**Hand-over note: console table with drawer**

The customer is a home-furnishing chain. Its buyers live in small flats and want one narrow table with a drawer. It has to serve as hall table, dressing table and occasional desk. The chain will take 10,000 a year, sold flat-packed and put together at home with household tools.

**Room and fit**
- No wider than 750 mm, and no more than 420 mm out from the wall, handle included.
- Top at normal table height, 720 to 780 mm.
- Their stool is 440 mm high. They want 150 mm free above its seat and 480 mm between the legs.
- Skirting boards are up to 20 mm thick, and the top should still reach the wall.
- An A4 sheet lying crosswise (210 mm front to back) must lift out of the open drawer flat.

**Loads**
- 40 kg spread over the top, sagging no more than 4 mm when loaded.
- 5 kg in the drawer, shut or open. The table must stand unaided with the drawer fully out.
- People lean on it: 200 N sideways, 100 N front to back.
- A child may tug at the handle: 250 N straight out must not bring the table over.
- It has to pass EN 14749.

**Other points**
- Heated rooms, damp cloths, mopped floors.
- Smooth white. With the drawer shut, no fixings in sight from the front or sides.
- No more than 17 kg without packing, so that one person can carry the box.
- Works cost: €35 with fittings.

**Our side:** a mid-sized furniture factory with solid-wood machining, veneering, foil wrapping, panel saws, CNC routers, edge banding, spray and roller coating. Outside we have tube benders, welders, plastics moulders, glass cutters, upholsterers and the usual fittings merchants.

---

All sizes are in mm.

## What the brief turns into

- The top carries 40 kg, or 392 N, spread.
- A 200 N sideways lean acts on legs about 0.61 m high. If one braced pair of legs takes it all, each corner sees 200 × 0.61 / 2 = 61 N m.
- A 100 N push front to back is shared by two side frames of four corners each: 100 × 0.6 / 8 = 7.5 N m per corner.
- The 250 N pull on the handle is the hard case, because the table is light and shallow.

## Decisions

**1. A shallow case on two leg frames.** The case is 675 × 340 × 150 and its underside is 610 up, so the top is at 760. Each frame is a front leg, a rear leg and a floor rail. Full side panels would be simpler, but one of 340 × 610 × 15 takes 3.1 litres of board against 2.2 for a frame. It would also need a notch for the skirting. The frames are 313 deep and stop 27 short of the wall. The rail bolts' heads are 2 high and would show from the sides behind the rear legs, so each is sunk 2.5 into its leg.

**2. Painted MDF.** The €35 rules out solid beech and birch plywood. Chipboard would need banding on every edge, while MDF edges can be sealed and painted with the faces.

**3. Thickness where it is needed.** One stock thickness would be easiest to buy. At 25 throughout, the case and drawer boards add about 6 kg and the table weighs nearly 21 kg. At 15 throughout, a barrel nut 13 long leaves only 1 of leg on each side. So the case and drawer are 15, the legs and rails 25, the crossbar 18 and the drawer bottom 3.

**4. The back holds up the top.** On the sides alone, a 15 top sags 5 × 392 × 645³ / (384 × 2,500 × 95,625) = 5.7, which is too much. An 18 top would pass but adds 0.5 kg. The case needs a back anyway to stay square, so I make it 120 high and let the top rest on it. With three edges carried, the front edge sags 0.0071 × 0.00171 × 645⁴ / 773,000 = 2.7.

**5. Legs bolted without a thread in MDF.** A screw in the end of an MDF leg pulls between its layers. Instead an M6 × 70 bolt goes down through the case floor into a barrel nut 45 below the leg's top. A glued 8 × 30 dowel stands 15 to each side of the bolt. The rails have the same pair of dowels at each end. A cam alone, taken at 430 N, would bear 430 × 0.0125 = 5.4 N m at a rail's front end, less than the 7.5 asked. With the dowels at 2 MPa in the glue, the weakest corner reaches about 20 N m, an estimate to be tested.

**6. A deep crossbar at the rear.** Without it, four leg tops only 60 wide would share the sideways lean. A bar 537 × 150 × 18 between the rear legs gives a much deeper joint and leaves the front open for knees. Its upper dowel alone bears 750 N × 0.112 m = 84 N m against 61.

**7. Roller runners that open 225.** That clears the A4 sheet's 210. Full-extension ball runners cost more, and at 300 of travel they move the drawer and its load 75 further out. The holding moment would drop from 3 times the tipping moment to 1.7 times. The drawer box is 619 wide in a 645 opening, so each runner has 13.

**8. Screws to the wall.** Free-standing, the table is held by 11.9 kg × 0.19 m × 9.81 = 22 N m. The open drawer with 5 kg tips it with 7 N m. The 15 left over yields to a pull of 15 / 0.683 = 22 N on the handle. Using the whole 420 of depth raises that to less than 30 N, so depth can't solve it. I put two 5.5 holes through the back, 400 apart and 685 up. The handle is 683 up, so the 250 N goes almost straight into two wall screws at 125 N each. A plug for a solid wall can't be trusted in a hollow one, so the pack holds fixings for both.

**9. A front that pulls straight.** The drawer front is 661 × 131 and laps the opening by 8 at the sides and top and 3 below. Its edges meet the case and stop the drawer. The two cams that hold it are level with the handle, so each takes 125 N without prying.

**10. Bores that face away.** Every bore that no neighbour covers opens to the rear, the inside or the underside. Blind holes in the 15 boards' faces stop at least 2.5 short of the other side. Covers close the seven nut and cam bores at the rear of the legs and crossbar.

## Making 10,000 a year

- **Top, sides, floor, back:** sawn from 15 board, faces bored on the CNC router, edges (but not the top's) bored horizontally, then sealed and painted on the line. Of these, only the floor is bored from both faces.
- **Legs and rails:** ripped to one 60 × 25 section, crosscut, bored and painted.
- **Crossbar:** the same route from 18 board.
- **Drawer front, sides and back:** sawn, grooved 3.5 wide and 8 deep, bored, painted.
- **Drawer bottom:** a plain 603.5 × 299.5 rectangle with 1.5 of play in its grooves.
- Edges that a hand meets are broken 0.4.

**Bought:** one size of cam with its bolt (15 each), 36 dowels, 6 connector bolts and barrel nuts, one pair of 300 runners, a bar handle on 128 centres, 16 screws, 4 glides and 7 covers. For the wall there are two 5 × 60 pan-head screws with 8 × 40 nylon plugs, for solid walls, and two metal hollow-wall anchors whose M5 screws are long enough for the 15 back, for plasterboard; like the wood glue for the dowels, they aren't in the model's parts list yet, and they add a small cost.

## Putting it together at home

1. Join each front leg to its rail by the cam, and bolt on the rear leg. Glue the dowels of steps 1 to 3 as they go in.
2. Join the frames with the crossbar and lock its end cams.
3. Fit nuts and dowels in the legs, lay on the floor, bolt it down and lock the crossbar's upper cam.
4. Stand the back on its dowels.
5. Screw the case runners to the sides, push the sides on and lock the floor's cams.
6. Lower the top and lock its cams through the drawer opening.
7. Build the drawer and screw on its runners.
8. Stick on the covers and glides.
9. Screw the back to the wall, and only then lift the drawer in over the front rollers.

## Check against the brief

| Target | Verdict |
|---|---|
| Width 750, depth 420 | Met: 675 and 380 with the handle |
| Height 720 to 780 | Met: 760 |
| Stool: 150 above, 480 between legs | Met: 170 and 537, as far back as the crossbar |
| Skirting 20 | Met: 27 behind the legs |
| A4 out flat | Met: 225 open |
| 40 kg, sag 4 | Met by calculation for a new load: 2.7; missed if the load stays on for years, which is still open |
| 5 kg in drawer, standing unaided | Stability met by calculation: 3 times the tipping moment with the load spread, 1.6 times with it all at the drawer's front; drawer strength to be tested |
| Leaning, 200 and 100 N | To be tested; the joints' sums leave a margin, but an empty table that isn't screwed to the wall slides or tips first |
| 250 N on the handle | To be tested, with the runner stops and both kinds of wall fixing; only when screwed to the wall |
| EN 14749 | To be tested |
| Heated rooms, damp cloths and floors | To be tested; case and drawer are both MDF and shrink alike in dry air; paint all round, feet and rails 2 off the floor, but the four open bores under the rails and the two round the rail bolts' heads still need covers or sealing |
| White, no fixings in sight | Met from the front and the sides: the rail bolts' heads lie 0.5 below the rear faces of the rear legs |
| Household tools | Met: screwdriver, hexagon key, mallet, and a drill where the wall needs plugs or anchors |
| 17 kg | Met: 14.8 kg |
| €35 | Not costed; board, paint, fittings and works time have to be priced; served by MDF, roller runners and one size each of cam, dowel and connector bolt |
| 10,000 a year | Not shown; 17 boards a table make 170,000, and their hours on the router and paint line have to be worked out |

**Trade-offs and open points**
- If 40 kg stays on for years, MDF creeps, and I estimate 8 to 11 of sag, over the 4 allowed. The chain has to say whether the 4 covers such a load; if so, the top must go to 22, which holds it to 11 × (15 / 22)³ = 3.5 and adds 1.2 kg.
- Knees meet the crossbar 291 behind the case's front, so this is a desk for short sittings.
- Paint takes the runner gap to about 12.84. The runner needs 12.5, so saw scatter has little room. Before release, the tolerances of the floor, drawer back and drawer sides must be added up: together they may close the two gaps by 0.68 or open them by 0.32.
- Some cam bolts sit 7.5 from a board's edge. Their hold is to be tested.
- The rear legs are handed, and the top's cams are reached through the drawer opening.

**What I don't accept:** not screwed to the wall, the table tips at 22 N on the open, loaded drawer, and a child can pull harder than that. So the pack holds fixings for solid and for hollow walls, and the drawer, which carries the handle, goes in last, once the table is screwed to the wall.

design.py (build123d, millimetres) builds the pieces and their assembly, and ends with product, the parts list, where each made piece names the folder of its shop programs. Its other words: bodies: what moves as one, the first standing still; joins: how the copies of a body hold; joints: a tree, each at 0 in the pose drawn; stops: copies that meet at the end of a range; order: each copy with the way it comes from, and how far; show: about six seconds of the product at work; carries: the load of its use; yearly: how many are made in a year; spec: the ratings, loads, sizes and flows of such a product.

FILE: design.py
"""Flat-pack console table with one drawer, in painted MDF."""
from build123d import *

X, Y, Z = Vector(1, 0, 0), Vector(0, 1, 0), Vector(0, 0, 1)
LEFT, RIGHT = HANDS = (-1, 1)
MIN, MID, MAX = Align.MIN, Align.CENTER, Align.MAX

# Case: x = 0 is its middle, y = 0 its front
WIDTH, DEPTH, HEIGHT = 675, 355, 760  # the depth takes in the drawer front
BOARD = 15
EDGE_BREAK = 0.4  # routed round both faces of every board that a hand meets; the edges are drawn sharp
CASE_H = 150
CASE_D = DEPTH - BOARD
INNER_W = WIDTH - 2 * BOARD
SIDE_H = CASE_H - BOARD
BACK_H = SIDE_H - BOARD
SIDE_X = (WIDTH - BOARD) / 2
BACK_Y = CASE_D - BOARD / 2
CASE_Z = HEIGHT - CASE_H
FLOOR_Z = CASE_Z + BOARD
TOP_Z = HEIGHT - BOARD
TOP_CAM_Y, TOP_DOWEL_Y = (77, 263), (45, 295)
FLOOR_CAM_Y, FLOOR_DOWEL_Y = (45, 268), (77, 236)
BACK_DOWEL_X, BACK_DOWEL_UP = 192, 96
WALL_HOLE, WALL_CENTRES = 5.5, 400  # against tipping, the back is fixed to the wall by two 5 mm screws and plugs that suit the wall

# Leg frames
LEG_W, LEG_T, LEG_INSET = 60, 25, 9
FRAME_D = 313
PAD_T, PAD_MARGIN, PAD_R = 2, 1, 2  # a plastic glide under each leg
LEG_L = CASE_Z - PAD_T
LEG_X = WIDTH / 2 - LEG_INSET - LEG_W / 2
FRONT_LEG_Y, REAR_LEG_Y = LEG_Y = (LEG_T / 2, FRAME_D - LEG_T / 2)
RAIL_L = FRAME_D - 2 * LEG_T
RAIL_Z = PAD_T + LEG_T / 2
LEG_DOWEL_X = (-15, 15)  # a glued dowel on each side of the bolt or cam, at all eight corners
CROSSBAR_L, CROSSBAR_H, CROSSBAR_T = 2 * LEG_X - LEG_W, 150, 18
CROSSBAR_CAM_DOWN, CROSSBAR_DOWEL_DOWN = 110, (38, 134)
COVER_D, COVER_T = 19, 0.5

# Roller runners 300, three-quarter extension
RUNNER_L, RUNNER_H, RUNNER_W, RUNNER_T, RUNNER_TRAVEL = 300, 24, 12.5, 1.2, 225
RUNNER_GAP = 13  # between the bare boards; a runner takes 12.5 to 13 between the painted ones
RUNNER_Y, RUNNER_Z = 2, FLOOR_Z + 2
RUNNER_CASE_HOLES, RUNNER_DRAWER_HOLES, RUNNER_HOLE = (37, 165, 261), (40, 150, 250), 5.5  # the case's are on the 32 mm system
RUNNER_UNDER, RUNNER_FOOT, RUNNER_SCREW_IN = 3, 12, 6  # the drawer stands on a foot, screwed from below
RUNNER_TRACK_W, RUNNER_MOUTH, RUNNER_LIFT = 10.8, 48, 24.5  # the rear roller is lifted out through the track's mouth
ROLLER_D, ROLLER_W, ROLLER_IN, ROLLER_PIN, ROLLER_PLAY = 20, 7, 14, 5, 0.4
ROLLER_TOP = RUNNER_H + 1
STOP_L, STOP_AHEAD = 3, 6  # ahead of the open drawer's roller

# Drawer
FRONT_REVEAL, FRONT_H = 7, 131
FRONT_W = WIDTH - 2 * FRONT_REVEAL
FRONT_Z = HEIGHT - FRONT_REVEAL - FRONT_H
DRAWER_L, DRAWER_H, DRAWER_Z = 300, 90, RUNNER_Z + RUNNER_UNDER
DRAWER_IN = INNER_W - 2 * RUNNER_GAP - 2 * BOARD
DRAWER_SIDE_X = (DRAWER_IN + BOARD) / 2
DRAWER_BACK_Y = DRAWER_L - BOARD / 2
DRAWER_DOWEL_UP, DRAWER_SCREW_UP = 32, 64
GROOVE_W, GROOVE_DEEP, GROOVE_UP = 3.5, 8, 18  # up to its middle
BOTTOM_T, BOTTOM_PLAY = 3, 1.5  # its play in the grooves, across and along
BOTTOM_LAP = GROOVE_DEEP - BOTTOM_PLAY / 2
BOTTOM_W, BOTTOM_D = DRAWER_IN + 2 * BOTTOM_LAP, DRAWER_L - BOARD + 2 * BOTTOM_LAP
FRONT_GROOVE_L = DRAWER_IN + 2 * GROOVE_DEEP + GROOVE_W
FRONT_GROOVE_UP = DRAWER_Z + GROOVE_UP - FRONT_Z

# Handle, on the standard 128 centres
HANDLE_CENTRES, HANDLE_H, HANDLE_OUT = 128, 13, 25
HANDLE_BAR_T, HANDLE_POST_W = 6.5, 20
HANDLE_R = 0.8  # on its edges
HANDLE_L = HANDLE_CENTRES + HANDLE_POST_W
HANDLE_DOWN = 70  # from the front's upper edge
HANDLE_Z = FRONT_Z + FRONT_H - HANDLE_DOWN
DRAWER_CAM_UP = HANDLE_Z - DRAWER_Z  # the front's cams lie level with the pull

# Fittings and their holes
DOWEL_D, DOWEL_L, DOWEL_IN_FACE, DOWEL_FLUTES, DOWEL_FLUTE_R = 8, 30, 10, 16, 0.4
DOWEL_HALF, DOWEL_SPARE = DOWEL_L / 2, 2
DOWEL_FACE_HOLE = (DOWEL_D, DOWEL_IN_FACE + DOWEL_SPARE)  # a hole is (diameter, depth)
DOWEL_EDGE_HOLE = (DOWEL_D, DOWEL_L - DOWEL_IN_FACE)  # the dowel is tapped home in the edge
DOWEL_HALF_HOLE = (DOWEL_D, DOWEL_HALF + DOWEL_SPARE / 2)  # between the thick boards of the frames
CAM_D, CAM_H, CAM_AXIS, CAM_B = 15, 11.5, 7.5, 34  # 15 mm cam, bored 34 from the edge
CAM_TRACK, CAM_OFF, CAM_ROOF, CAM_SLOT, CAM_ARC = 5, 1.1, 3, 4.6, 200
CAM_LOCK = 100  # the turn at which the track meets the bolt's head; in use it is turned on until tight
CAM_UNDER = CAM_H - CAM_AXIS + 0.5  # the bore's floor, below the bolt's axis
PIN_OUT, PIN_HEAD, PIN_HEAD_H, PIN_NECK, PIN_NECK_L = 32.4, 6.8, 2.5, 4, 4
PIN_SHANK, PIN_COLLAR, PIN_THREAD, PIN_THREAD_L, PIN_PITCH = 6, 7.5, 6.2, 11, 2.2
PIN_FACE_HOLE, PIN_EDGE_HOLE = (5, PIN_THREAD_L + 1), (8, CAM_B)
BOLT_D, BOLT_L, BOLT_THREAD_L, BOLT_SHANK, BOLT_HEAD, BOLT_HEAD_H, BOLT_KEY = 6, 70, 30, 5.3, 14.5, 2, 4
BOLT_HOLE, BOLT_REACH, BOLT_HOLE_REACH = 7, 60, 75  # from the head to the nut, and to the hole's end
HEAD_HOLE, HEAD_SUNK = 16, 2.5  # in the rear legs, so that the rail bolts' heads don't show from the sides
NUT_D, NUT_L, NUT_SLOT = 10, 13, 1.5
NUT_HOLE = (NUT_D + 0.2, (LEG_T + NUT_L) / 2)
LEG_NUT_DOWN, RAIL_NUT_IN = BOLT_REACH - BOARD, BOLT_REACH - LEG_T + HEAD_SUNK
RUNNER_SCREW, HANDLE_SCREW, BACK_SCREW = (3.5, 14), (3.5, 25), (4, 40)  # a screw is (diameter, length)
RUNNER_PILOT, HANDLE_PILOT, BACK_PILOT = (2.5, 12.5), (2.8, 12), (2.8, 28)
HANDLE_HOLE, BACK_HOLE, BACK_SINK = 4, 4.5, 8
RUNNER_SCREW_UP = RUNNER_T + RUNNER_SCREW[0] - RUNNER_HOLE / 2  # the head's cone seats on the runner's hole


def at(point, way, x_dir=None):
    """A place whose z axis points along way."""
    return Plane(point, x_dir=x_dir, z_dir=way).location


def bore(face, points, d, depth=None):
    """Holes at points of the face that looks along face; through, without a depth."""
    with Locations(*[at(point, face) for point in points]):
        Hole(d / 2, depth)


def cam_hole(thickness):
    return CAM_D, thickness / 2 + CAM_UNDER


def make_top():
    with BuildPart() as top:
        Box(WIDTH, CASE_D, BOARD, align=(MID, MIN, MIN))
        bore(-Z, [(s * SIDE_X, y, 0) for s in HANDS for y in TOP_CAM_Y], *PIN_FACE_HOLE)
        bore(-Z, [(s * SIDE_X, y, 0) for s in HANDS for y in TOP_DOWEL_Y], *DOWEL_FACE_HOLE)
    return top.part


def make_side(hand):
    inward, x = -hand * X, -hand * BOARD / 2
    with BuildPart() as side:
        Box(BOARD, CASE_D, SIDE_H, align=(MID, MIN, MIN))
        bore(inward, [(x, y, SIDE_H - CAM_B) for y in TOP_CAM_Y], *cam_hole(BOARD))
        bore(inward, [(x, y, BOARD / 2) for y in FLOOR_CAM_Y], *PIN_FACE_HOLE)
        bore(inward, [(x, y, BOARD / 2) for y in FLOOR_DOWEL_Y], *DOWEL_FACE_HOLE)
        bore(inward, [(x, BACK_Y, BOARD + BACK_DOWEL_UP)], *DOWEL_FACE_HOLE)
        bore(inward, [(x, RUNNER_Y + y, RUNNER_Z + RUNNER_H / 2 - CASE_Z) for y in RUNNER_CASE_HOLES], *RUNNER_PILOT)
        bore(Z, [(0, y, SIDE_H) for y in TOP_CAM_Y], *PIN_EDGE_HOLE)
        bore(Z, [(0, y, SIDE_H) for y in TOP_DOWEL_Y], *DOWEL_EDGE_HOLE)
    return side.part


def make_left_side():
    return make_side(LEFT)


def make_right_side():
    return make_side(RIGHT)


def make_floor():
    end = INNER_W / 2
    with BuildPart() as floor:
        Box(INNER_W, CASE_D, BOARD, align=(MID, MIN, MIN))
        bore(Z, [(s * (end - CAM_B), y, BOARD) for s in HANDS for y in FLOOR_CAM_Y], *cam_hole(BOARD))
        bore(Z, [(s * LEG_X, y, BOARD) for s in HANDS for y in LEG_Y], BOLT_HOLE)
        bore(Z, [(s * BACK_DOWEL_X, BACK_Y, BOARD) for s in HANDS], *DOWEL_FACE_HOLE)
        bore(-Z, [(s * LEG_X + x, y, 0) for s in HANDS for y in LEG_Y for x in LEG_DOWEL_X], *DOWEL_FACE_HOLE)
        bore(-Z, [(0, REAR_LEG_Y, 0)], *PIN_FACE_HOLE)  # for the crossbar
        for s in HANDS:
            bore(s * X, [(s * end, y, BOARD / 2) for y in FLOOR_CAM_Y], *PIN_EDGE_HOLE)
            bore(s * X, [(s * end, y, BOARD / 2) for y in FLOOR_DOWEL_Y], *DOWEL_EDGE_HOLE)
    return floor.part


def make_back():
    with BuildPart() as back:
        Box(INNER_W, BOARD, BACK_H, align=(MID, MID, MIN))
        bore(Y, [(s * WALL_CENTRES / 2, BOARD / 2, BACK_H / 2) for s in HANDS], WALL_HOLE)
        for s in HANDS:
            bore(-Z, [(s * BACK_DOWEL_X, 0, 0)], *DOWEL_EDGE_HOLE)
            bore(s * X, [(s * INNER_W / 2, 0, BACK_DOWEL_UP)], *DOWEL_EDGE_HOLE)
    return back.part


def make_leg(face):
    """What all legs share: bolt and dowel holes in the upper end, the nut's bore behind, and dowel holes in the face that meets the rail."""
    with BuildPart() as leg:
        Box(LEG_W, LEG_T, LEG_L, align=(MID, MID, MIN))
        bore(Y, [(0, LEG_T / 2, LEG_L - LEG_NUT_DOWN)], *NUT_HOLE)
        bore(face, [(x, face.Y * LEG_T / 2, LEG_T / 2) for x in LEG_DOWEL_X], *DOWEL_HALF_HOLE)
        bore(Z, [(0, 0, LEG_L)], BOLT_HOLE, BOLT_HOLE_REACH - BOARD)
        bore(Z, [(x, 0, LEG_L) for x in LEG_DOWEL_X], *DOWEL_EDGE_HOLE)
    return leg.part


def make_front_leg():
    with BuildPart() as leg:
        add(make_leg(Y))
        bore(Y, [(0, LEG_T / 2, LEG_T / 2)], *PIN_FACE_HOLE)  # for the rail
    return leg.part


def make_rear_leg(hand):
    inward, x = -hand * X, -hand * LEG_W / 2
    with BuildPart() as leg:
        add(make_leg(-Y))
        bore(Y, [(0, LEG_T / 2, LEG_T / 2)], BOLT_HOLE)  # for the rail
        bore(Y, [(0, LEG_T / 2, LEG_T / 2)], HEAD_HOLE, HEAD_SUNK)
        bore(inward, [(x, 0, LEG_L - CROSSBAR_CAM_DOWN)], *PIN_FACE_HOLE)
        bore(inward, [(x, 0, LEG_L - down) for down in CROSSBAR_DOWEL_DOWN], *DOWEL_HALF_HOLE)
    return leg.part


def make_left_rear_leg():
    return make_rear_leg(LEFT)


def make_right_rear_leg():
    return make_rear_leg(RIGHT)


def make_rail():
    with BuildPart() as rail:
        Box(LEG_W, RAIL_L, LEG_T, align=(MID, MIN, MID))
        bore(-Z, [(0, CAM_B, -LEG_T / 2)], *cam_hole(LEG_T))
        bore(-Z, [(0, RAIL_L - RAIL_NUT_IN, -LEG_T / 2)], *NUT_HOLE)
        bore(-Y, [(0, 0, 0)], *PIN_EDGE_HOLE)
        bore(Y, [(0, RAIL_L, 0)], BOLT_HOLE, BOLT_HOLE_REACH - LEG_T + HEAD_SUNK)
        for end, y in ((-Y, 0), (Y, RAIL_L)):
            bore(end, [(x, y, 0) for x in LEG_DOWEL_X], *DOWEL_HALF_HOLE)
    return rail.part


def make_crossbar():
    end, rear = CROSSBAR_L / 2, CROSSBAR_T / 2
    with BuildPart() as bar:
        Box(CROSSBAR_L, CROSSBAR_T, CROSSBAR_H, align=(MID, MID, MAX))
        bore(Y, [(0, rear, -CAM_B)], *cam_hole(CROSSBAR_T))
        bore(Z, [(0, 0, 0)], *PIN_EDGE_HOLE)
        for s in HANDS:
            bore(Y, [(s * (end - CAM_B), rear, -CROSSBAR_CAM_DOWN)], *cam_hole(CROSSBAR_T))
            bore(s * X, [(s * end, 0, -CROSSBAR_CAM_DOWN)], *PIN_EDGE_HOLE)
            bore(s * X, [(s * end, 0, -down) for down in CROSSBAR_DOWEL_DOWN], *DOWEL_HALF_HOLE)
    return bar.part


def make_drawer_front():
    box_up = DRAWER_Z - FRONT_Z
    with BuildPart() as front:
        Box(FRONT_W, BOARD, FRONT_H, align=(MID, MAX, MIN))
        with BuildSketch(Plane.XZ):  # stopped groove for the bottom
            with Locations((0, FRONT_GROOVE_UP)):
                SlotOverall(FRONT_GROOVE_L, GROOVE_W)
        extrude(amount=GROOVE_DEEP, mode=Mode.SUBTRACT)
        bore(Y, [(s * DRAWER_SIDE_X, 0, box_up + DRAWER_CAM_UP) for s in HANDS], *PIN_FACE_HOLE)
        bore(Y, [(s * DRAWER_SIDE_X, 0, box_up + DRAWER_DOWEL_UP) for s in HANDS], *DOWEL_FACE_HOLE)
        bore(Y, [(s * HANDLE_CENTRES / 2, 0, HANDLE_Z - FRONT_Z) for s in HANDS], HANDLE_HOLE)
    return front.part


def make_drawer_side(hand):
    inward, x = -hand * X, -hand * BOARD / 2
    with BuildPart() as side:
        Box(BOARD, DRAWER_L, DRAWER_H, align=(MID, MIN, MIN))
        with Locations((x, DRAWER_L / 2, GROOVE_UP)):
            Box(2 * GROOVE_DEEP, DRAWER_L, GROOVE_W, mode=Mode.SUBTRACT)
        bore(inward, [(x, CAM_B, DRAWER_CAM_UP)], *cam_hole(BOARD))
        bore(inward, [(x, DRAWER_BACK_Y, DRAWER_DOWEL_UP)], *DOWEL_FACE_HOLE)
        bore(-Z, [(hand * (BOARD / 2 - RUNNER_SCREW_IN), RUNNER_Y + y, 0) for y in RUNNER_DRAWER_HOLES], *RUNNER_PILOT)
        with Locations(at((-x, DRAWER_BACK_Y, DRAWER_SCREW_UP), -inward)):
            CounterSinkHole(BACK_HOLE / 2, BACK_SINK / 2, counter_sink_angle=90)
        bore(-Y, [(0, 0, DRAWER_CAM_UP)], *PIN_EDGE_HOLE)
        bore(-Y, [(0, 0, DRAWER_DOWEL_UP)], *DOWEL_EDGE_HOLE)
    return side.part


def make_left_drawer_side():
    return make_drawer_side(LEFT)


def make_right_drawer_side():
    return make_drawer_side(RIGHT)


def make_drawer_back():
    with BuildPart() as back:
        Box(DRAWER_IN, BOARD, DRAWER_H, align=(MID, MID, MIN))
        with Locations((0, -BOARD / 2, GROOVE_UP)):
            Box(DRAWER_IN, 2 * GROOVE_DEEP, GROOVE_W, mode=Mode.SUBTRACT)
        for s in HANDS:
            bore(s * X, [(s * DRAWER_IN / 2, 0, DRAWER_DOWEL_UP)], *DOWEL_EDGE_HOLE)
            bore(s * X, [(s * DRAWER_IN / 2, 0, DRAWER_SCREW_UP)], *BACK_PILOT)
    return back.part


def make_drawer_bottom():
    with BuildPart() as bottom:
        Box(BOTTOM_W, BOTTOM_D, BOTTOM_T, align=(MID, MIN, MIN))
    return bottom.part


# Bought parts
def make_handle():
    """The show face lies on z = 0, and the posts point to +z."""
    with BuildPart() as handle:
        Box(HANDLE_L, HANDLE_H, HANDLE_OUT, align=(MID, MID, MIN))
        with Locations((0, 0, HANDLE_BAR_T)):  # room for the fingers
            Box(HANDLE_CENTRES - HANDLE_POST_W, HANDLE_H, HANDLE_OUT, align=(MID, MID, MIN), mode=Mode.SUBTRACT)
        fillet(handle.edges() - handle.edges().group_by(Axis.Z)[-1], HANDLE_R)
        bore(Z, [(s * HANDLE_CENTRES / 2, 0, HANDLE_OUT) for s in HANDS], *HANDLE_PILOT)
    return handle.part


def make_pad():
    with BuildPart() as pad:
        with BuildSketch():
            RectangleRounded(LEG_W - 2 * PAD_MARGIN, LEG_T - 2 * PAD_MARGIN, PAD_R)
        extrude(amount=PAD_T)
    return pad.part


def make_cover():
    with BuildPart() as cover:
        Cylinder(COVER_D / 2, COVER_T, align=(MID, MID, MIN))
    return cover.part


def turned(*outline):
    """An outline of (radius, z), revolved about z."""
    with BuildPart() as body:
        with BuildSketch(Plane.XZ):
            Polygon(*outline, align=None)
        revolve(axis=Axis.Z)
    return body.part


def cross_recess(z, length, width, depth):
    with Locations((0, 0, z)):
        Box(length, width, 2 * depth, mode=Mode.SUBTRACT)
        Box(width, length, 2 * depth, mode=Mode.SUBTRACT)


def make_dowel():
    with BuildPart() as dowel:
        Cylinder(DOWEL_D / 2, DOWEL_L)
        chamfer(dowel.edges().filter_by(GeomType.CIRCLE), 1)
        with PolarLocations(DOWEL_D / 2, DOWEL_FLUTES, 180 / DOWEL_FLUTES):
            Cylinder(DOWEL_FLUTE_R, DOWEL_L, mode=Mode.SUBTRACT)
    return dowel.part


def make_cam():
    """The bolt's axis lies on z = 0, and the mouth faces +x."""
    with BuildPart() as cam:
        with Locations((0, 0, CAM_AXIS)):
            Cylinder(CAM_D / 2, CAM_H, align=(MID, MID, MAX))
        with Locations((CAM_OFF, 0, CAM_AXIS - CAM_ROOF)):  # the eccentric track that draws the head in
            Cylinder(CAM_TRACK, CAM_H, align=(MID, MID, MAX), mode=Mode.SUBTRACT)
        with BuildSketch(Plane.XZ):  # slot for the neck
            with Locations((CAM_D / 2, 0)):
                Rectangle(CAM_D * 0.6, CAM_SLOT)
        revolve(axis=Axis.Z, revolution_arc=CAM_ARC, mode=Mode.SUBTRACT)
        with BuildSketch(Plane.YZ):  # mouth for the head, open below
            Circle(PIN_HEAD / 2 + 0.3)
            Rectangle(PIN_HEAD + 0.6, CAM_H, align=(MID, MAX))
        extrude(amount=CAM_D, mode=Mode.SUBTRACT)
        cross_recess(CAM_AXIS, 7.5, 1.3, 2.2)
    return cam.part


def make_cam_bolt():
    under = PIN_OUT - PIN_HEAD_H
    neck = under - PIN_NECK_L
    with BuildPart() as pin:
        add(turned((0, -PIN_THREAD_L), (PIN_NECK / 2, -PIN_THREAD_L), (PIN_THREAD / 2, PIN_PITCH - PIN_THREAD_L), (PIN_THREAD / 2, 0),
                   (PIN_COLLAR / 2, 0), (PIN_COLLAR / 2, 1.5), (PIN_SHANK / 2, 1.5), (PIN_SHANK / 2, neck - 1), (PIN_NECK / 2, neck),
                   (PIN_NECK / 2, under), (PIN_HEAD / 2, under + 0.5), (PIN_HEAD / 2, PIN_OUT - 0.8), (PIN_HEAD / 2 - 0.8, PIN_OUT), (0, PIN_OUT)))
        cross_recess(PIN_OUT, 4, 1, 1.8)
    return pin.part


def make_connector_bolt():
    with BuildPart() as bolt:
        Cylinder(BOLT_HEAD / 2, BOLT_HEAD_H, align=(MID, MID, MIN))
        Cylinder(BOLT_SHANK / 2, BOLT_L, align=(MID, MID, MAX))
        with Locations((0, 0, -BOLT_L)):
            Cylinder(BOLT_D / 2, BOLT_THREAD_L, align=(MID, MID, MIN))
        ends = bolt.edges().filter_by(GeomType.CIRCLE).sort_by(Axis.Z)
        chamfer([ends[0], ends[-1]], 0.6)
        with BuildSketch(Plane.XY.offset(BOLT_HEAD_H)):
            RegularPolygon(BOLT_KEY / 2, 6, major_radius=False)
        extrude(amount=-2.6, mode=Mode.SUBTRACT)
    return bolt.part


def make_barrel_nut():
    """The slotted end lies on z = 0, and the thread runs along x."""
    with BuildPart() as nut:
        Cylinder(NUT_D / 2, NUT_L, align=(MID, MID, MAX))
        chamfer(nut.edges().filter_by(GeomType.CIRCLE), 0.5)
        bore(X, [(0, 0, -NUT_L / 2)], BOLT_D)
        Box(NUT_D, NUT_SLOT, 2 * NUT_SLOT, mode=Mode.SUBTRACT)
    return nut.part


def make_wood_screw(d, length):
    with BuildPart() as screw:
        add(turned((0, -length), (0.15, -length), (d / 2, 1.2 * d - length), (d / 2, -d / 2), (d, 0), (0, 0)))
        cross_recess(0, d, d / 4, d / 3)
    return screw.part

def make_pan_screw(d, length):
    with BuildPart() as screw:
        add(turned((0, -length), (0.35, -length), (d / 2, 0.8 * d - length), (d / 2, 0), (3.3, 0), (3.3, 1.7), (2.25, 2.9), (0, 2.9)))
        cross_recess(2.9, d, d / 4, d / 2)
    return screw.part


def roller(web, way, y, z):
    """A nylon roller on its rivet, standing off a runner's web; it is drawn as one with the runner."""
    with Locations(at((web, y, z), way)):
        Cylinder(ROLLER_PIN / 2, RUNNER_T, align=(MID, MID, MIN))
        with Locations((0, 0, RUNNER_T)):
            Cylinder(ROLLER_D / 2 - 0.02, ROLLER_W, align=(MID, MID, MIN))

def make_case_runner(hand):
    """The track, with the front roller: the case's side is x = 0. Its dip at the rear, which keeps the drawer shut, is drawn level."""
    with BuildPart() as runner:
        Box(RUNNER_TRACK_W, RUNNER_L, RUNNER_H, align=MIN)
        with Locations((RUNNER_T, 0, RUNNER_T)):
            Box(RUNNER_TRACK_W, RUNNER_L, RUNNER_H - 2 * RUNNER_T, align=MIN, mode=Mode.SUBTRACT)
            Box(RUNNER_TRACK_W, RUNNER_MOUTH, RUNNER_H, align=MIN, mode=Mode.SUBTRACT)
        with Locations((0, RUNNER_L - ROLLER_IN - RUNNER_TRAVEL - STOP_AHEAD, RUNNER_H)):  # the open drawer presses its roller up against this stop
            Box(RUNNER_TRACK_W, STOP_L, 2 * RUNNER_T, align=(MIN, MID, MAX))
        bore(X, [(0, y, RUNNER_H / 2) for y in RUNNER_CASE_HOLES], RUNNER_HOLE)
        roller(RUNNER_T, X, ROLLER_IN, ROLLER_TOP - ROLLER_D / 2)
    return runner.part if hand == LEFT else mirror(runner.part, Plane.YZ)


def make_drawer_runner(hand):
    """It lies on the front roller, and its own roller runs in the track: the drawer's lower outer edge is x = 0, z = 0."""
    with BuildPart() as runner:
        with Locations((0, 0, -RUNNER_T)):
            Box(RUNNER_FOOT, RUNNER_L, RUNNER_T, align=MIN)
            Box(RUNNER_T, RUNNER_L, ROLLER_TOP - RUNNER_UNDER + RUNNER_T, align=(MAX, MIN, MIN))
        with Locations((0, 0, ROLLER_TOP - RUNNER_UNDER)):
            Box(RUNNER_W - RUNNER_T - ROLLER_PLAY, RUNNER_L, RUNNER_T, align=(MAX, MIN, MIN))
        bore(Z, [(RUNNER_SCREW_IN, y, 0) for y in RUNNER_DRAWER_HOLES], RUNNER_HOLE)
        roller(-RUNNER_T, -X, RUNNER_L - ROLLER_IN, RUNNER_T + ROLLER_D / 2 - RUNNER_UNDER)
    return runner.part if hand == LEFT else mirror(runner.part, Plane.YZ)


# Legs: where each stands, and the way to its rail
LEGS = [(s * LEG_X, y, face) for s in HANDS for y, face in zip(LEG_Y, (Y, -Y))]
# Cam joints: where the bolt seats, the way it points, and the way the cam's face looks
CAM_JOINTS = [
    *[(Vector(s * LEG_X, LEG_T, RAIL_Z), Y, -Z) for s in HANDS],  # 1, 2: rails
    *[(Vector(s * CROSSBAR_L / 2, REAR_LEG_Y, CASE_Z - CROSSBAR_CAM_DOWN), -s * X, Y) for s in HANDS],  # 3, 4: crossbar's ends
    (Vector(0, REAR_LEG_Y, CASE_Z), -Z, Y),  # 5: crossbar's upper edge
    *[(Vector(s * INNER_W / 2, y, CASE_Z + BOARD / 2), -s * X, Z) for s in HANDS for y in FLOOR_CAM_Y],  # 6 to 9: floor
    *[(Vector(s * SIDE_X, y, TOP_Z), -Z, -s * X) for s in HANDS for y in TOP_CAM_Y],  # 10 to 13: top
    *[(Vector(s * DRAWER_SIDE_X, 0, DRAWER_Z + DRAWER_CAM_UP), Y, -s * X) for s in HANDS],  # 14, 15: drawer front
]
# Bolted joints: where the head seats, the way the bolt points, and the way the nut's slot looks
BOLT_JOINTS = [
    *[(Vector(s * LEG_X, FRAME_D - HEAD_SUNK, RAIL_Z), -Y, -Z) for s in HANDS],  # 1, 2: rails
    *[(Vector(x, y, FLOOR_Z), -Z, Y) for x, y, face in LEGS],  # 3 to 6: legs
]
# Dowels: the point on the joint, and the way into the board's edge
DOWELS = [
    *[((s * BACK_DOWEL_X, BACK_Y, FLOOR_Z - DOWEL_SPARE), Z) for s in HANDS],  # 1, 2: back to floor, tapped home in the floor
    *[((s * INNER_W / 2, BACK_Y, FLOOR_Z + BACK_DOWEL_UP), -s * X) for s in HANDS],  # 3, 4: back to sides
    *[((s * INNER_W / 2, y, CASE_Z + BOARD / 2), -s * X) for s in HANDS for y in FLOOR_DOWEL_Y],  # 5 to 8: floor
    *[((s * SIDE_X, y, TOP_Z), -Z) for s in HANDS for y in TOP_DOWEL_Y],  # 9 to 12: top
    *[((s * DRAWER_IN / 2, DRAWER_BACK_Y, DRAWER_Z + DRAWER_DOWEL_UP), -s * X) for s in HANDS],  # 13, 14: drawer back
    *[((s * DRAWER_SIDE_X, 0, DRAWER_Z + DRAWER_DOWEL_UP), Y) for s in HANDS],  # 15, 16: drawer front
    *[((x + dx, y, CASE_Z), -Z) for x, y, face in LEGS for dx in LEG_DOWEL_X],  # 17 to 24: legs to floor
]
FRAME_DOWELS = [  # half in each board
    *[(Vector(x + dx, y, RAIL_Z) + face * LEG_T / 2, face) for x, y, face in LEGS for dx in LEG_DOWEL_X],  # 25 to 32: rails
    *[((s * CROSSBAR_L / 2, REAR_LEG_Y, CASE_Z - down), X) for s in HANDS for down in CROSSBAR_DOWEL_DOWN],  # 33 to 36: crossbar
]
COVERS = [
    *[(x, y + LEG_T / 2, CASE_Z - LEG_NUT_DOWN) for x, y, face in LEGS],  # 1 to 4: legs
    *[seat + way * CAM_B + face * CROSSBAR_T / 2 for seat, way, face in CAM_JOINTS[2:5]],  # 5 to 7: crossbar
]
CASE_RUNNER = {s: Location((s * INNER_W / 2, RUNNER_Y, RUNNER_Z)) for s in HANDS}
DRAWER_RUNNER = {s: Location((s * (INNER_W / 2 - RUNNER_GAP), RUNNER_Y, DRAWER_Z)) for s in HANDS}

if __name__ == "__main__":
    front_leg, rail, pad, cover = make_front_leg(), make_rail(), make_pad(), make_cover()
    dowel, cam, cam_bolt = make_dowel(), make_cam(), make_cam_bolt()
    bolt, nut = make_connector_bolt(), make_barrel_nut()
    runner_screw, back_screw, handle_screw = make_wood_screw(*RUNNER_SCREW), make_wood_screw(*BACK_SCREW), make_pan_screw(*HANDLE_SCREW)
    assembly = Compound(children=[
        Location((0, 0, TOP_Z)) * make_top(),  # Top-1
        Location((-SIDE_X, 0, CASE_Z)) * make_left_side(),  # Left side-1
        Location((SIDE_X, 0, CASE_Z)) * make_right_side(),  # Right side-1
        Location((0, 0, CASE_Z)) * make_floor(),  # Floor-1
        Location((0, BACK_Y, FLOOR_Z)) * make_back(),  # Back-1
        *[Location((s * LEG_X, FRONT_LEG_Y, PAD_T)) * front_leg for s in HANDS],  # Front leg
        Location((-LEG_X, REAR_LEG_Y, PAD_T)) * make_left_rear_leg(),  # Left rear leg-1
        Location((LEG_X, REAR_LEG_Y, PAD_T)) * make_right_rear_leg(),  # Right rear leg-1
        *[Location((s * LEG_X, LEG_T, RAIL_Z)) * rail for s in HANDS],  # Rail
        Location((0, REAR_LEG_Y, CASE_Z)) * make_crossbar(),  # Crossbar-1
        Location((0, 0, FRONT_Z)) * make_drawer_front(),  # Drawer front-1
        Location((-DRAWER_SIDE_X, 0, DRAWER_Z)) * make_left_drawer_side(),  # Left drawer side-1
        Location((DRAWER_SIDE_X, 0, DRAWER_Z)) * make_right_drawer_side(),  # Right drawer side-1
        Location((0, DRAWER_BACK_Y, DRAWER_Z)) * make_drawer_back(),  # Drawer back-1
        Location((0, -BOTTOM_LAP, DRAWER_Z + GROOVE_UP - GROOVE_W / 2)) * make_drawer_bottom(),  # Drawer bottom-1
        at((0, -BOARD - HANDLE_OUT, HANDLE_Z), Y, X) * make_handle(),  # Handle-1
        *[Location((x, y, 0)) * pad for x, y, face in LEGS],  # Pad
        *[at(point, Y) * cover for point in COVERS],  # Cover
        *[at(point, way) * Pos(Z=DOWEL_HALF - DOWEL_IN_FACE) * dowel for point, way in DOWELS],  # Dowel
        *[at(point, way) * dowel for point, way in FRAME_DOWELS],  # Dowel
        *[at(seat, way) * cam_bolt for seat, way, face in CAM_JOINTS],  # Cam bolt
        *[at(seat + way * CAM_B, face, -way) * Rot(Z=-CAM_LOCK) * cam for seat, way, face in CAM_JOINTS],  # Cam
        *[at(seat, -way) * bolt for seat, way, face in BOLT_JOINTS],  # Connector bolt
        *[at(seat + way * BOLT_REACH, face, way) * Pos(Z=NUT_L / 2) * nut for seat, way, face in BOLT_JOINTS],  # Barrel nut
        CASE_RUNNER[LEFT] * make_case_runner(LEFT),  # Left case runner-1
        CASE_RUNNER[RIGHT] * make_case_runner(RIGHT),  # Right case runner-1
        DRAWER_RUNNER[LEFT] * make_drawer_runner(LEFT),  # Left drawer runner-1
        DRAWER_RUNNER[RIGHT] * make_drawer_runner(RIGHT),  # Right drawer runner-1
        *[CASE_RUNNER[s] * at((-s * RUNNER_SCREW_UP, y, RUNNER_H / 2), -s * X) * runner_screw for s in HANDS for y in RUNNER_CASE_HOLES],  # Runner screw
        *[DRAWER_RUNNER[s] * at((-s * RUNNER_SCREW_IN, y, -RUNNER_SCREW_UP), -Z) * runner_screw for s in HANDS for y in RUNNER_DRAWER_HOLES],  # Runner screw
        *[at((s * (DRAWER_IN / 2 + BOARD), DRAWER_BACK_Y, DRAWER_Z + DRAWER_SCREW_UP), s * X) * back_screw for s in HANDS],  # Drawer screw
        *[at((s * HANDLE_CENTRES / 2, 0, HANDLE_Z), Y) * handle_screw for s in HANDS],  # Handle screw
    ])


def copies(name, *numbers):
    return [f"{name}-{n}" for n in numbers]


def put(names, side=None, travel=40):
    """A step of assembly: the copies come from that side."""
    return {"put": names, "from": list(side), "travel": travel} if side else {"put": names}


def lock(*numbers):
    """Each cam drops over its bolt's head and is turned clockwise."""
    return [{**put([f"Cam-{n}"], face, 20), "turn": {"at": list(seat + way * CAM_B), "axis": list(face), "angle": CAM_LOCK}}
            for n, (seat, way, face) in enumerate(CAM_JOINTS, 1) if n in numbers]


def leg_frame(n, name, rear_leg, inward):
    first = 4 * n + 21  # of the rail's four dowels
    return {"group": name, "steps": [
        put([f"Front leg-{n}"]), put([f"Cam bolt-{n}", *copies("Dowel", first, first + 1)], Y), put([f"Rail-{n}"], Y), *lock(n),
        put([f"Barrel nut-{n}"], -Z), put(copies("Dowel", first + 2, first + 3), Y), put([rear_leg], Y), put([f"Connector bolt-{n}"], Y, 80),
        put([f"Cam bolt-{n + 2}", *copies("Dowel", 2 * n + 31, 2 * n + 32)], inward)]}


def case_side(n, hand, inward):
    return {"group": f"{hand.lower()} side", "steps": [
        put([f"{hand} side-1"]), put(copies("Cam bolt", 2 * n + 4, 2 * n + 5), inward),
        put([f"{hand} case runner-1"], inward), put(copies("Runner screw", 3 * n - 2, 3 * n - 1, 3 * n), inward)]}


BOARDS = ["Top", "Left side", "Right side", "Floor", "Back", "Front leg", "Left rear leg", "Right rear leg", "Rail", "Crossbar",
          "Drawer front", "Left drawer side", "Right drawer side", "Drawer back", "Drawer bottom"]
LEG_COPIES = ["Front leg-1", "Left rear leg-1", "Front leg-2", "Right rear leg-1"]
GLUED = [  # the boards that each pair of dowels joins, from Dowel-17 on
    *[(leg, "Floor-1") for leg in LEG_COPIES], *zip(LEG_COPIES, copies("Rail", 1, 1, 2, 2)), *[(leg, "Crossbar-1") for leg in LEG_COPIES[1::2]]]

product = {
    "name": "Console table with drawer",
    "yearly": 10000,
    "pieces": {
        **{name: {"folder": name.lower().replace(" ", "_"), "material": "MDF", "finish": "white paint"}
           for name in BOARDS},  # sealer and paint cover faces, edges and ends; the line that lays them also sands them and cures them by ultraviolet light
        "Handle": {"bought": "furniture bar handle, 128 centres, plated ABS, for 3.5 mm tapping screws", "material": "ABS", "finish": "chrome", "grams": 23},
        "Pad": {"bought": "self-adhesive furniture glide 58 x 23 x 2, plastic", "material": "PVC", "finish": "white plastic", "grams": 3.5},
        "Cover": {"bought": "self-adhesive cover cap 19, white", "material": "PVC", "finish": "white plastic", "grams": 0.2},
        "Dowel": {"bought": "wood dowel 8 x 30, beech, fluted", "material": "beech", "finish": "beech", "grams": 1},
        "Cam": {"bought": "cabinet cam fitting 15 x 11.5, board 15, for bolt 24 or 34, zinc", "material": "zinc", "finish": "zinc", "grams": 7},
        "Cam bolt": {"bought": "cam connector bolt 34, wood thread, 5 mm hole, for 15 mm cam", "material": "zinc steel", "finish": "zinc steel", "grams": 8.7,
                     "threads": [{"male": True, "d": PIN_THREAD, "pitch": -PIN_PITCH, "from": [0, 0, 0], "to": [0, 0, -PIN_THREAD_L]}]},
        "Connector bolt": {"bought": "furniture connector bolt M6 x 70, 4 mm hex socket, zinc steel", "material": "zinc steel", "finish": "zinc steel", "grams": 14.1,
                           "threads": [{"male": True, "d": BOLT_D, "pitch": 1, "from": [0, 0, -BOLT_L], "to": [0, 0, BOLT_THREAD_L - BOLT_L]}]},
        "Barrel nut": {"bought": "cross dowel barrel nut M6, 10 x 13, slotted, steel", "material": "mild steel S235", "finish": "zinc steel", "grams": 6.2,
                       "threads": [{"male": False, "d": BOLT_D, "pitch": 1, "from": [-NUT_D / 2, 0, -NUT_L / 2], "to": [NUT_D / 2, 0, -NUT_L / 2]}]},
        **{f"{hand} {half} runner": {"bought": f"roller drawer runner {RUNNER_L}, {hand.lower()}, self-closing, opens {RUNNER_TRAVEL}, 25 kg a pair",
                                     "material": "mild steel S235", "finish": "white paint", "grams": 130}
           for hand in ("Left", "Right") for half in ("case", "drawer")},
        "Runner screw": {"bought": "WOOD 3.5x14"},
        "Drawer screw": {"bought": "WOOD 4x40"},
        "Handle screw": {"bought": "TAPPING 3.5x25"},
    },
    "bodies": {
        "table": ["Floor-1"],
        "drawer": ["Drawer front-1", "Left drawer side-1", "Right drawer side-1", "Drawer back-1", "Drawer bottom-1", "Handle-1",
                   *copies("Dowel", 13, 14, 15, 16), *copies("Cam", 14, 15), *copies("Cam bolt", 14, 15), "Left drawer runner-1", "Right drawer runner-1",
                   *copies("Runner screw", *range(7, 13)), *copies("Drawer screw", 1, 2), *copies("Handle screw", 1, 2)],
    },
    "joins": [
        *[[f"Dowel-{17 + 2 * pair + k}", board, "glue"] for pair, boards in enumerate(GLUED) for k in (0, 1) for board in boards],
        *[[f"{stuck}-{n}", leg, "glue"] for stuck in ("Pad", "Cover") for n, leg in enumerate(LEG_COPIES, 1)],
        *[[name, "Crossbar-1", "glue"] for name in copies("Cover", 5, 6, 7)],
    ],
    "joints": [{"name": "drawer", "type": "slide", "on": "table", "moves": "drawer", "at": [0, RUNNER_Y, DRAWER_Z], "axis": list(-Y),
                "range": [0, RUNNER_TRAVEL]}],  # the runners stop it there; tilted, it lifts out
    "stops": [{"joint": "drawer", "at": 0, "between": ["Drawer front-1", "Top-1"]}],
    "order": [
        leg_frame(1, "left frame", "Left rear leg-1", X), leg_frame(2, "right frame", "Right rear leg-1", -X),
        put(["@left frame"]), put(["Crossbar-1"], X), put(["@right frame"], X), *lock(3, 4),
        put(copies("Barrel nut", 3, 4, 5, 6), Y), put(copies("Dowel", *range(17, 25)), Z),
        {"group": "floor", "steps": [put(["Floor-1"]), put(["Cam bolt-5"], -Z)]},
        put(["@floor"], Z), put(copies("Connector bolt", 3, 4, 5, 6), Z, 80), *lock(5),
        put(copies("Dowel", 1, 2), Z), put(["Back-1"], Z),
        put(copies("Dowel", 3, 5, 6), -X), case_side(1, "Left", X), put(["@left side"], -X),
        put(copies("Dowel", 4, 7, 8), X), case_side(2, "Right", -X), put(["@right side"], X), *lock(6, 7, 8, 9),
        put(copies("Dowel", 9, 10, 11, 12), Z),
        {"group": "top", "steps": [put(["Top-1"]), put(copies("Cam bolt", 10, 11, 12, 13), -Z)]},
        put(["@top"], Z), *lock(10, 11, 12, 13),
        {"group": "front", "steps": [
            put(["Drawer front-1"]), put(["Handle-1"], -Y), put(copies("Handle screw", 1, 2), Y), put(copies("Cam bolt", 14, 15), Y)]},
        {"group": "drawer", "steps": [
            put(["Drawer back-1"]), put(["Dowel-13"], -X), put(["Dowel-14"], X),
            put(["Left drawer side-1"], -X), put(["Right drawer side-1"], X), put(["Drawer screw-1"], -X, 50), put(["Drawer screw-2"], X, 50),
            put(["Drawer bottom-1"], -Y, DRAWER_L), put(copies("Dowel", 15, 16), -Y), put(["@front"], -Y), *lock(14, 15),
            put(["Left drawer runner-1", "Right drawer runner-1"], -Z), put(copies("Runner screw", *range(7, 13)), -Z)]},
        put(copies("Cover", *range(1, 8)), Y, 10), put(copies("Pad", 1, 2, 3, 4), -Z, 10),
        # The drawer goes in last, over the front rollers, once the back is screwed to the wall
        {"put": ["@drawer"], "path": [list(-Y * (RUNNER_L - RUNNER_MOUTH)), list(Z * RUNNER_LIFT), list(-Y * 2 * RUNNER_MOUTH)]},
    ],
    "show": [{"move": {"drawer": RUNNER_TRAVEL}, "seconds": 3}, {"move": {"drawer": 0}, "seconds": 3}],
    "carries": [{"on": ["Top-1"], "newtons": 392}, {"on": ["Drawer bottom-1"], "newtons": 49}],  # 40 kg and 5 kg
    "spec": {"size": [WIDTH, DEPTH + HANDLE_OUT, HEIGHT], "grams": 14800,
             "loads": [{"on": "Handle-1", "newtons": 250, "way": list(-Y)}]},  # a hand's full pull
}
